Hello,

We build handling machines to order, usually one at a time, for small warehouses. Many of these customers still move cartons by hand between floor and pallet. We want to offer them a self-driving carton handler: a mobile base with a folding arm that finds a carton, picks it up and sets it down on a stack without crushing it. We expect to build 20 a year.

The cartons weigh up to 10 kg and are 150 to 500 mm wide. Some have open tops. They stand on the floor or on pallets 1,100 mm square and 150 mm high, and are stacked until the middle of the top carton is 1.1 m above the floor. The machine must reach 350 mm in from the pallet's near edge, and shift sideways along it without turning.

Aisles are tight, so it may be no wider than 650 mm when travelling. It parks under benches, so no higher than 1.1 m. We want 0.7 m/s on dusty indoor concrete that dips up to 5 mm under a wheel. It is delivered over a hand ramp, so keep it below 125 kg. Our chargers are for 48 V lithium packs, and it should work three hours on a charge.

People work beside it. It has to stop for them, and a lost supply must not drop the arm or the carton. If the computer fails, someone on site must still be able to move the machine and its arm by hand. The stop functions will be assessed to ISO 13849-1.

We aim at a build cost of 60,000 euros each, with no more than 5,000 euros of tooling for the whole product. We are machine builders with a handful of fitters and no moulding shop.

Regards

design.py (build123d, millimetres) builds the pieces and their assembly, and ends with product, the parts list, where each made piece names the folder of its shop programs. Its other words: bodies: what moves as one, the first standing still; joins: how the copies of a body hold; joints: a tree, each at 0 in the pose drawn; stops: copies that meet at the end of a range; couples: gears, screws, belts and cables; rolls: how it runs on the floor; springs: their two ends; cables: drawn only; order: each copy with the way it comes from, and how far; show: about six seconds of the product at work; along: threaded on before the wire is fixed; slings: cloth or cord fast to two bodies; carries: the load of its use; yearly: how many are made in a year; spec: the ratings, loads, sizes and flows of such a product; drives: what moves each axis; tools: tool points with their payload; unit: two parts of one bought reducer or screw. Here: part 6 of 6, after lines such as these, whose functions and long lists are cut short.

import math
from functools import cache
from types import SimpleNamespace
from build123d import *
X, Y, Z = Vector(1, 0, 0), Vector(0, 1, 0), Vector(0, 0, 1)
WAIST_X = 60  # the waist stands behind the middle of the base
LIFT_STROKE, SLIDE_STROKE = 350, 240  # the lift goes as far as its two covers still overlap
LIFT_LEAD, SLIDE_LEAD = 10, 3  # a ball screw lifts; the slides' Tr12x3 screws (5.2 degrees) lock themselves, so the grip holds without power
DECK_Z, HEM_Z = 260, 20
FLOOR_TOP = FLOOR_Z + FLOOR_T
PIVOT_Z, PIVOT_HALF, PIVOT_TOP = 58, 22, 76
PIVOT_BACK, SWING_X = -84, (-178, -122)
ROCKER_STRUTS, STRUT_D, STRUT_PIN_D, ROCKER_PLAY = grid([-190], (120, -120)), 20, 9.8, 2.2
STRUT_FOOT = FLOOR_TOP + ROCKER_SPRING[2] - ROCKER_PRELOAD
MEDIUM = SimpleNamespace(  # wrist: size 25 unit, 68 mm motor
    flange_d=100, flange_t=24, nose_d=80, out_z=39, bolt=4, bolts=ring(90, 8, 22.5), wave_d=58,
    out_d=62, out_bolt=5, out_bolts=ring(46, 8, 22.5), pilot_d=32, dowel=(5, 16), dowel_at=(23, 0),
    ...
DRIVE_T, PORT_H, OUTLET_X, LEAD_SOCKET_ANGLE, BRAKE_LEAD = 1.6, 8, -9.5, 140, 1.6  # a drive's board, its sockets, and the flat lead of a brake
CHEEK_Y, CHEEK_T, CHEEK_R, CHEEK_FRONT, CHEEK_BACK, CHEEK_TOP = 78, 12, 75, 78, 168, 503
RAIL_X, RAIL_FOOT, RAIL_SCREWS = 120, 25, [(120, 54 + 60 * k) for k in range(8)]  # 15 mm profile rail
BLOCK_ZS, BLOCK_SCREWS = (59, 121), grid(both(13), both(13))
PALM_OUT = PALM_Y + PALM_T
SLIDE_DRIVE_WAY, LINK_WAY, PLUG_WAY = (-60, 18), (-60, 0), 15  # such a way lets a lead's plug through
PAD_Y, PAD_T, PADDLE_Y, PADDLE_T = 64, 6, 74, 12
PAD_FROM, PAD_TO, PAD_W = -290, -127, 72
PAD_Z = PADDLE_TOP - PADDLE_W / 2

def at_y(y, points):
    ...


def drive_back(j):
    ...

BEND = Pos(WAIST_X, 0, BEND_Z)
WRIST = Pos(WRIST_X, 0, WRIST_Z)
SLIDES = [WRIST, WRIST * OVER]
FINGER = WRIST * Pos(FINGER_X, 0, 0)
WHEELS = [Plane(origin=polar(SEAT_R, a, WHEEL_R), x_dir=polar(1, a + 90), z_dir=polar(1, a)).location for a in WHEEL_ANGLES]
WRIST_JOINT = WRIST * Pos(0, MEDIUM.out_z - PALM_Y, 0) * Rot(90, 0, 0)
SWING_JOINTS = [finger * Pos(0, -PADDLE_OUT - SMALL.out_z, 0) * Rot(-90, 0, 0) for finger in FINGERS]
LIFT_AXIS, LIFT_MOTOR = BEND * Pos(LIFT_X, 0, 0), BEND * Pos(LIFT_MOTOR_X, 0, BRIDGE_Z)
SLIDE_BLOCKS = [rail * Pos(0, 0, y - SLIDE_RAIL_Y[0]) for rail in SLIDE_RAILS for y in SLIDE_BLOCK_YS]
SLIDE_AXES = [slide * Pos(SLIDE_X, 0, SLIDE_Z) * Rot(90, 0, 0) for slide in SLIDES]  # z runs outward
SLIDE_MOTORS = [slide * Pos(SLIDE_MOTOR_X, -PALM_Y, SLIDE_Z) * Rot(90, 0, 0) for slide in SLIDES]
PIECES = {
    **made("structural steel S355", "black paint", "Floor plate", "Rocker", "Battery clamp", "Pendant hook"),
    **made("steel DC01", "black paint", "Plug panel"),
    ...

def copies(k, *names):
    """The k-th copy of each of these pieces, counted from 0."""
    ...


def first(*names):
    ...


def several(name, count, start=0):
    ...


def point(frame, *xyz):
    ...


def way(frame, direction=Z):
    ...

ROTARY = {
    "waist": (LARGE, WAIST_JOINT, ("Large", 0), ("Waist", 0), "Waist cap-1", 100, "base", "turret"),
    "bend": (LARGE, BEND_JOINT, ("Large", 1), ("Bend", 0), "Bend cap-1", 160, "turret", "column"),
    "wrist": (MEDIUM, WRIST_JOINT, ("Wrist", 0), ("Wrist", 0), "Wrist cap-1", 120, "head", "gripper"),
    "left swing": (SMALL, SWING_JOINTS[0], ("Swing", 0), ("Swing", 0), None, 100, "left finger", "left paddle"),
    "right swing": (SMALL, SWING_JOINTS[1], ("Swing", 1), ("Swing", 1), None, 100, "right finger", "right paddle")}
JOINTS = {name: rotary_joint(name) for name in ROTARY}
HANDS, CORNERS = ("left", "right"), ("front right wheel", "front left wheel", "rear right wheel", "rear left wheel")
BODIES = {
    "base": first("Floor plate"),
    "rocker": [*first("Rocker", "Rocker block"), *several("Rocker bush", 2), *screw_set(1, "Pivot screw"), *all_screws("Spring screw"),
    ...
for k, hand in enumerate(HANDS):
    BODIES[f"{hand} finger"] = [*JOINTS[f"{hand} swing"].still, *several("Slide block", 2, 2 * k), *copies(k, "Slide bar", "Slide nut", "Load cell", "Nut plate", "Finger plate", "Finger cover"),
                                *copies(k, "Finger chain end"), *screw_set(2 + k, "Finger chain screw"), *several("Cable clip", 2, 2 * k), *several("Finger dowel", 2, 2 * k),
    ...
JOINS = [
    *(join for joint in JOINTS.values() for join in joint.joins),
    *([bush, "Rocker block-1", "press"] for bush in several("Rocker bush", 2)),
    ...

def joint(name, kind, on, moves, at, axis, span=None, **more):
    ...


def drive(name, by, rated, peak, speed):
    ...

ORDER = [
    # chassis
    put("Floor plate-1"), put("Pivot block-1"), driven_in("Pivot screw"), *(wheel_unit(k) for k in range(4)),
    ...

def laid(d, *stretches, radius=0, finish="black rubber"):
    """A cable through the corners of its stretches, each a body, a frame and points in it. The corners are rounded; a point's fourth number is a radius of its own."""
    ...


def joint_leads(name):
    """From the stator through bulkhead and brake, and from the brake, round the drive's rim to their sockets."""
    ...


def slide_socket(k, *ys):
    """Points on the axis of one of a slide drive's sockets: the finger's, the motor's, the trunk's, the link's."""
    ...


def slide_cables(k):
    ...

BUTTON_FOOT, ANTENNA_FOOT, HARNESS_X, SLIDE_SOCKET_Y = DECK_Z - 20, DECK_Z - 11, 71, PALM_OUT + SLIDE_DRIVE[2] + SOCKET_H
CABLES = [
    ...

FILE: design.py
    # gripper
    laid(6, ("head", WRIST_JOINT, (OUTLET_X, 0, drive_back(MEDIUM) - PORT_H), (OUTLET_X, 0, MEDIUM.cap_floor - 4), (0, 0, MEDIUM.cap_floor - 28)),
         ("gripper", SLIDES[1], (0, -110, 0), (0, -165, 0), *slide_socket(2, 165, SLIDE_SOCKET_Y))),
    laid(6, *(("gripper", slide, *(slide_socket(3, SLIDE_SOCKET_Y, 136) + at_y(-136, [LINK_WAY]))[::step]) for slide, step in zip(SLIDES, (1, -1))), radius=18.5),
    *slide_cables(0), *slide_cables(1),
    *(lead for name in ROTARY for lead in joint_leads(name))]

product = {
    "name": "Self-driving carton handler with a folding arm",
    "yearly": 20,
    "pieces": PIECES,
    "bodies": BODIES,
    "joins": JOINS,
    # The arm reaches further than the base can balance, so the safety controller limits the joints together. From the drives' safe positions it works out the centre of mass, always
    # with 10 kg on the pads, and keeps it 48 inside the wheels' square of 407 (57 at the sides, where the base leans on its rocker) and within 180 of the base's middle, so that no
    # corner overloads its wheel. The carton then goes 800 to 890 ahead of that middle. It also keeps the gripper off the deck and the floor.
    # The base travels, at up to 0.8 m/s, only while the margin in the square is 9 (the rocker's lean) plus 0.27 of the centre's height, which is 1.5 times what the wheels' brakes ask;
    # otherwise it creeps at 0.05 m/s, where a dead stop has a tenth of the energy that would overturn it. Here each joint has its whole range
    "joints": [
        joint("rocker", "hinge", "base", "rocker", (SWING_X[1], 0, PIVOT_Z), X, [-1, 1], holds_by="load"),
        *(joint(name, "hinge", "rocker" if k < 2 else "base", name, WHEELS[k].position, way(WHEELS[k])) for k, name in enumerate(CORNERS)),
        joint("waist", "hinge", "base", "turret", (WAIST_X, 0, DECK_Z), Z, [-90, 90]),
        joint("bend", "hinge", "turret", "column", BEND.position, -Y, [-10, 92]),
        joint("lift", "slide", "column", "head", point(BEND, RAIL_X, 0, BLOCK_ZS[0]), Z, [0, LIFT_STROKE]),
        joint("lift screw", "hinge", "column", "lift screw", point(LIFT_AXIS, 0, 0, CHEEK_TOP), Z),
        joint("lift motor", "hinge", "column", "lift motor", LIFT_MOTOR.position, Z),
        joint("wrist", "hinge", "head", "gripper", WRIST.position, Y, [-30, 90]),
        *(item for k, hand in enumerate(HANDS) for item in (
            joint(f"{hand} slide", "slide", "gripper", f"{hand} finger", SLIDE_BLOCKS[2 * k].position, way(SLIDE_AXES[k]), [0, SLIDE_STROKE]),
            joint(f"{hand} slide screw", "hinge", "gripper", f"{hand} slide screw", point(SLIDE_AXES[k], 0, 0, PALM_OUT), way(SLIDE_AXES[k])),
            joint(f"{hand} slide motor", "hinge", "gripper", f"{hand} slide motor", SLIDE_MOTORS[k].position, way(SLIDE_AXES[k])),
            joint(f"{hand} swing", "hinge", f"{hand} finger", f"{hand} paddle", SWING_JOINTS[k].position, Y, [-90, 110]))),
        *(rotary.hinge for rotary in JOINTS.values())],
    "stops": [
        {"joint": "rocker", "at": 1, "between": ["Spring screw-1", "Spring strut-1"]}, {"joint": "rocker", "at": -1, "between": ["Spring screw-2", "Spring strut-2"]},
        {"joint": "lift", "at": 0, "between": ["Nut seat-1", "Lift buffer-1"]}, {"joint": "lift", "at": LIFT_STROKE, "between": ["Nut seat-1", "Lift buffer-3"]},
        *(stop for k, hand in enumerate(HANDS) for stop in (
            {"joint": f"{hand} slide", "at": 0, "between": [f"Slide block-{2 * k + 2}", f"Stop pad-{k + 1}"]},
            {"joint": f"{hand} slide", "at": SLIDE_STROKE, "between": copies(k, "Slide nut", "Slide buffer")}))],
    "springs": [{"copy": spring, "from": ["base", [*at, STRUT_FOOT]], "to": ["rocker", [*at, FLOOR_TOP]]} for spring, at in zip(several("Rocker spring", 2), ROCKER_STRUTS)],
    "slings": [["Blind band-1", "column", "head"]],
    "couples": [
        *(rotary.couple for rotary in JOINTS.values()),
        *(couple for name, piece, k, lead in (("lift", "Lift", 0, LIFT_LEAD), ("left slide", "Slide", 0, SLIDE_LEAD), ("right slide", "Slide", 1, SLIDE_LEAD)) for couple in (
            {"follows": f"{name} screw", "drive": name, "ratio": -360 / lead, "between": copies(k, f"{piece} screw", f"{piece} nut"), "unit": True},
            {"follows": f"{name} motor", "drive": f"{name} screw", "between": copies(k, f"{piece} motor pulley", f"{piece} screw pulley"), "belt": f"{piece} belt-{k + 1}"}))],
    # rated = the motor's torque x the ratio x the efficiency (strain wave 0.7, planetary 0.9, belt and ball screw 0.85, belt and lead screw 0.28), or the reducer's rating where that is less.
    # The slides' current is limited to the range of their load cells.
    "drives": [
        *(drive(name, copies(k, "Wheel motor", "Wheel motor shaft"), 14, 40, 720) for k, name in enumerate(CORNERS)),
        drive("waist", JOINTS["waist"].motor, 245, 700, 60), drive("bend", JOINTS["bend"].motor, 380, 800, 30),
        drive("lift", first("Lift motor", "Lift motor shaft"), 560, 1600, 200), drive("wrist", JOINTS["wrist"].motor, 92, 210, 60),
        *(drive(f"{hand} slide", copies(k, "Slide motor", "Slide motor shaft"), 250, 500, 100) for k, hand in enumerate(HANDS)),
        *(drive(f"{hand} swing", JOINTS[f"{hand} swing"].motor, 20, 55, 90) for hand in HANDS)],
    "tools": [{"on": f"Pad-{k + 1}", "at": list(point(FINGER, (PAD_FROM + PAD_TO) / 2, side * PAD_Y, PAD_Z)), "payload_kg": 5} for k, side in enumerate((-1, 1))],  # half of a 10 kg carton on each pad
    "carries": [{"on": several("Pad", 2), "newtons": 100}],
    "rolls": {"along": [1, 0, 0], "wheels": [[name, f"Omni wheel-{k + 1}"] for k, name in enumerate(CORNERS)]},
    "cables": CABLES,
    "order": ORDER,
    "show": [
        {"move": {"roll": -250, "left slide": 200, "right slide": 200}, "seconds": 1},
        {"move": {"bend": 88, "lift": 40, "wrist": 20, "left swing": 68, "right swing": 68}, "seconds": 1.5},
        {"move": {"left slide": 110, "right slide": 110}, "seconds": 0.6},
        {"move": {"bend": 45, "left swing": 25, "right swing": 25}, "seconds": 0.7},  # the column rises before it extends
        {"move": {"bend": 15, "lift": 340, "wrist": 45, "left swing": -30, "right swing": -30}, "seconds": 0.9},
        {"move": {"waist": 50}, "seconds": 0.8},
        {"move": {"left slide": 140, "left swing": 60, "right slide": 70}, "seconds": 0.8}],
    "spec": {"grams": 100000, "volts": 48,
             "loads": [{"on": f"Pad-{k + 1}", "newtons": 250, "way": [0, side, 0]} for k, side in enumerate((-1, 1))]},  # the grip
}
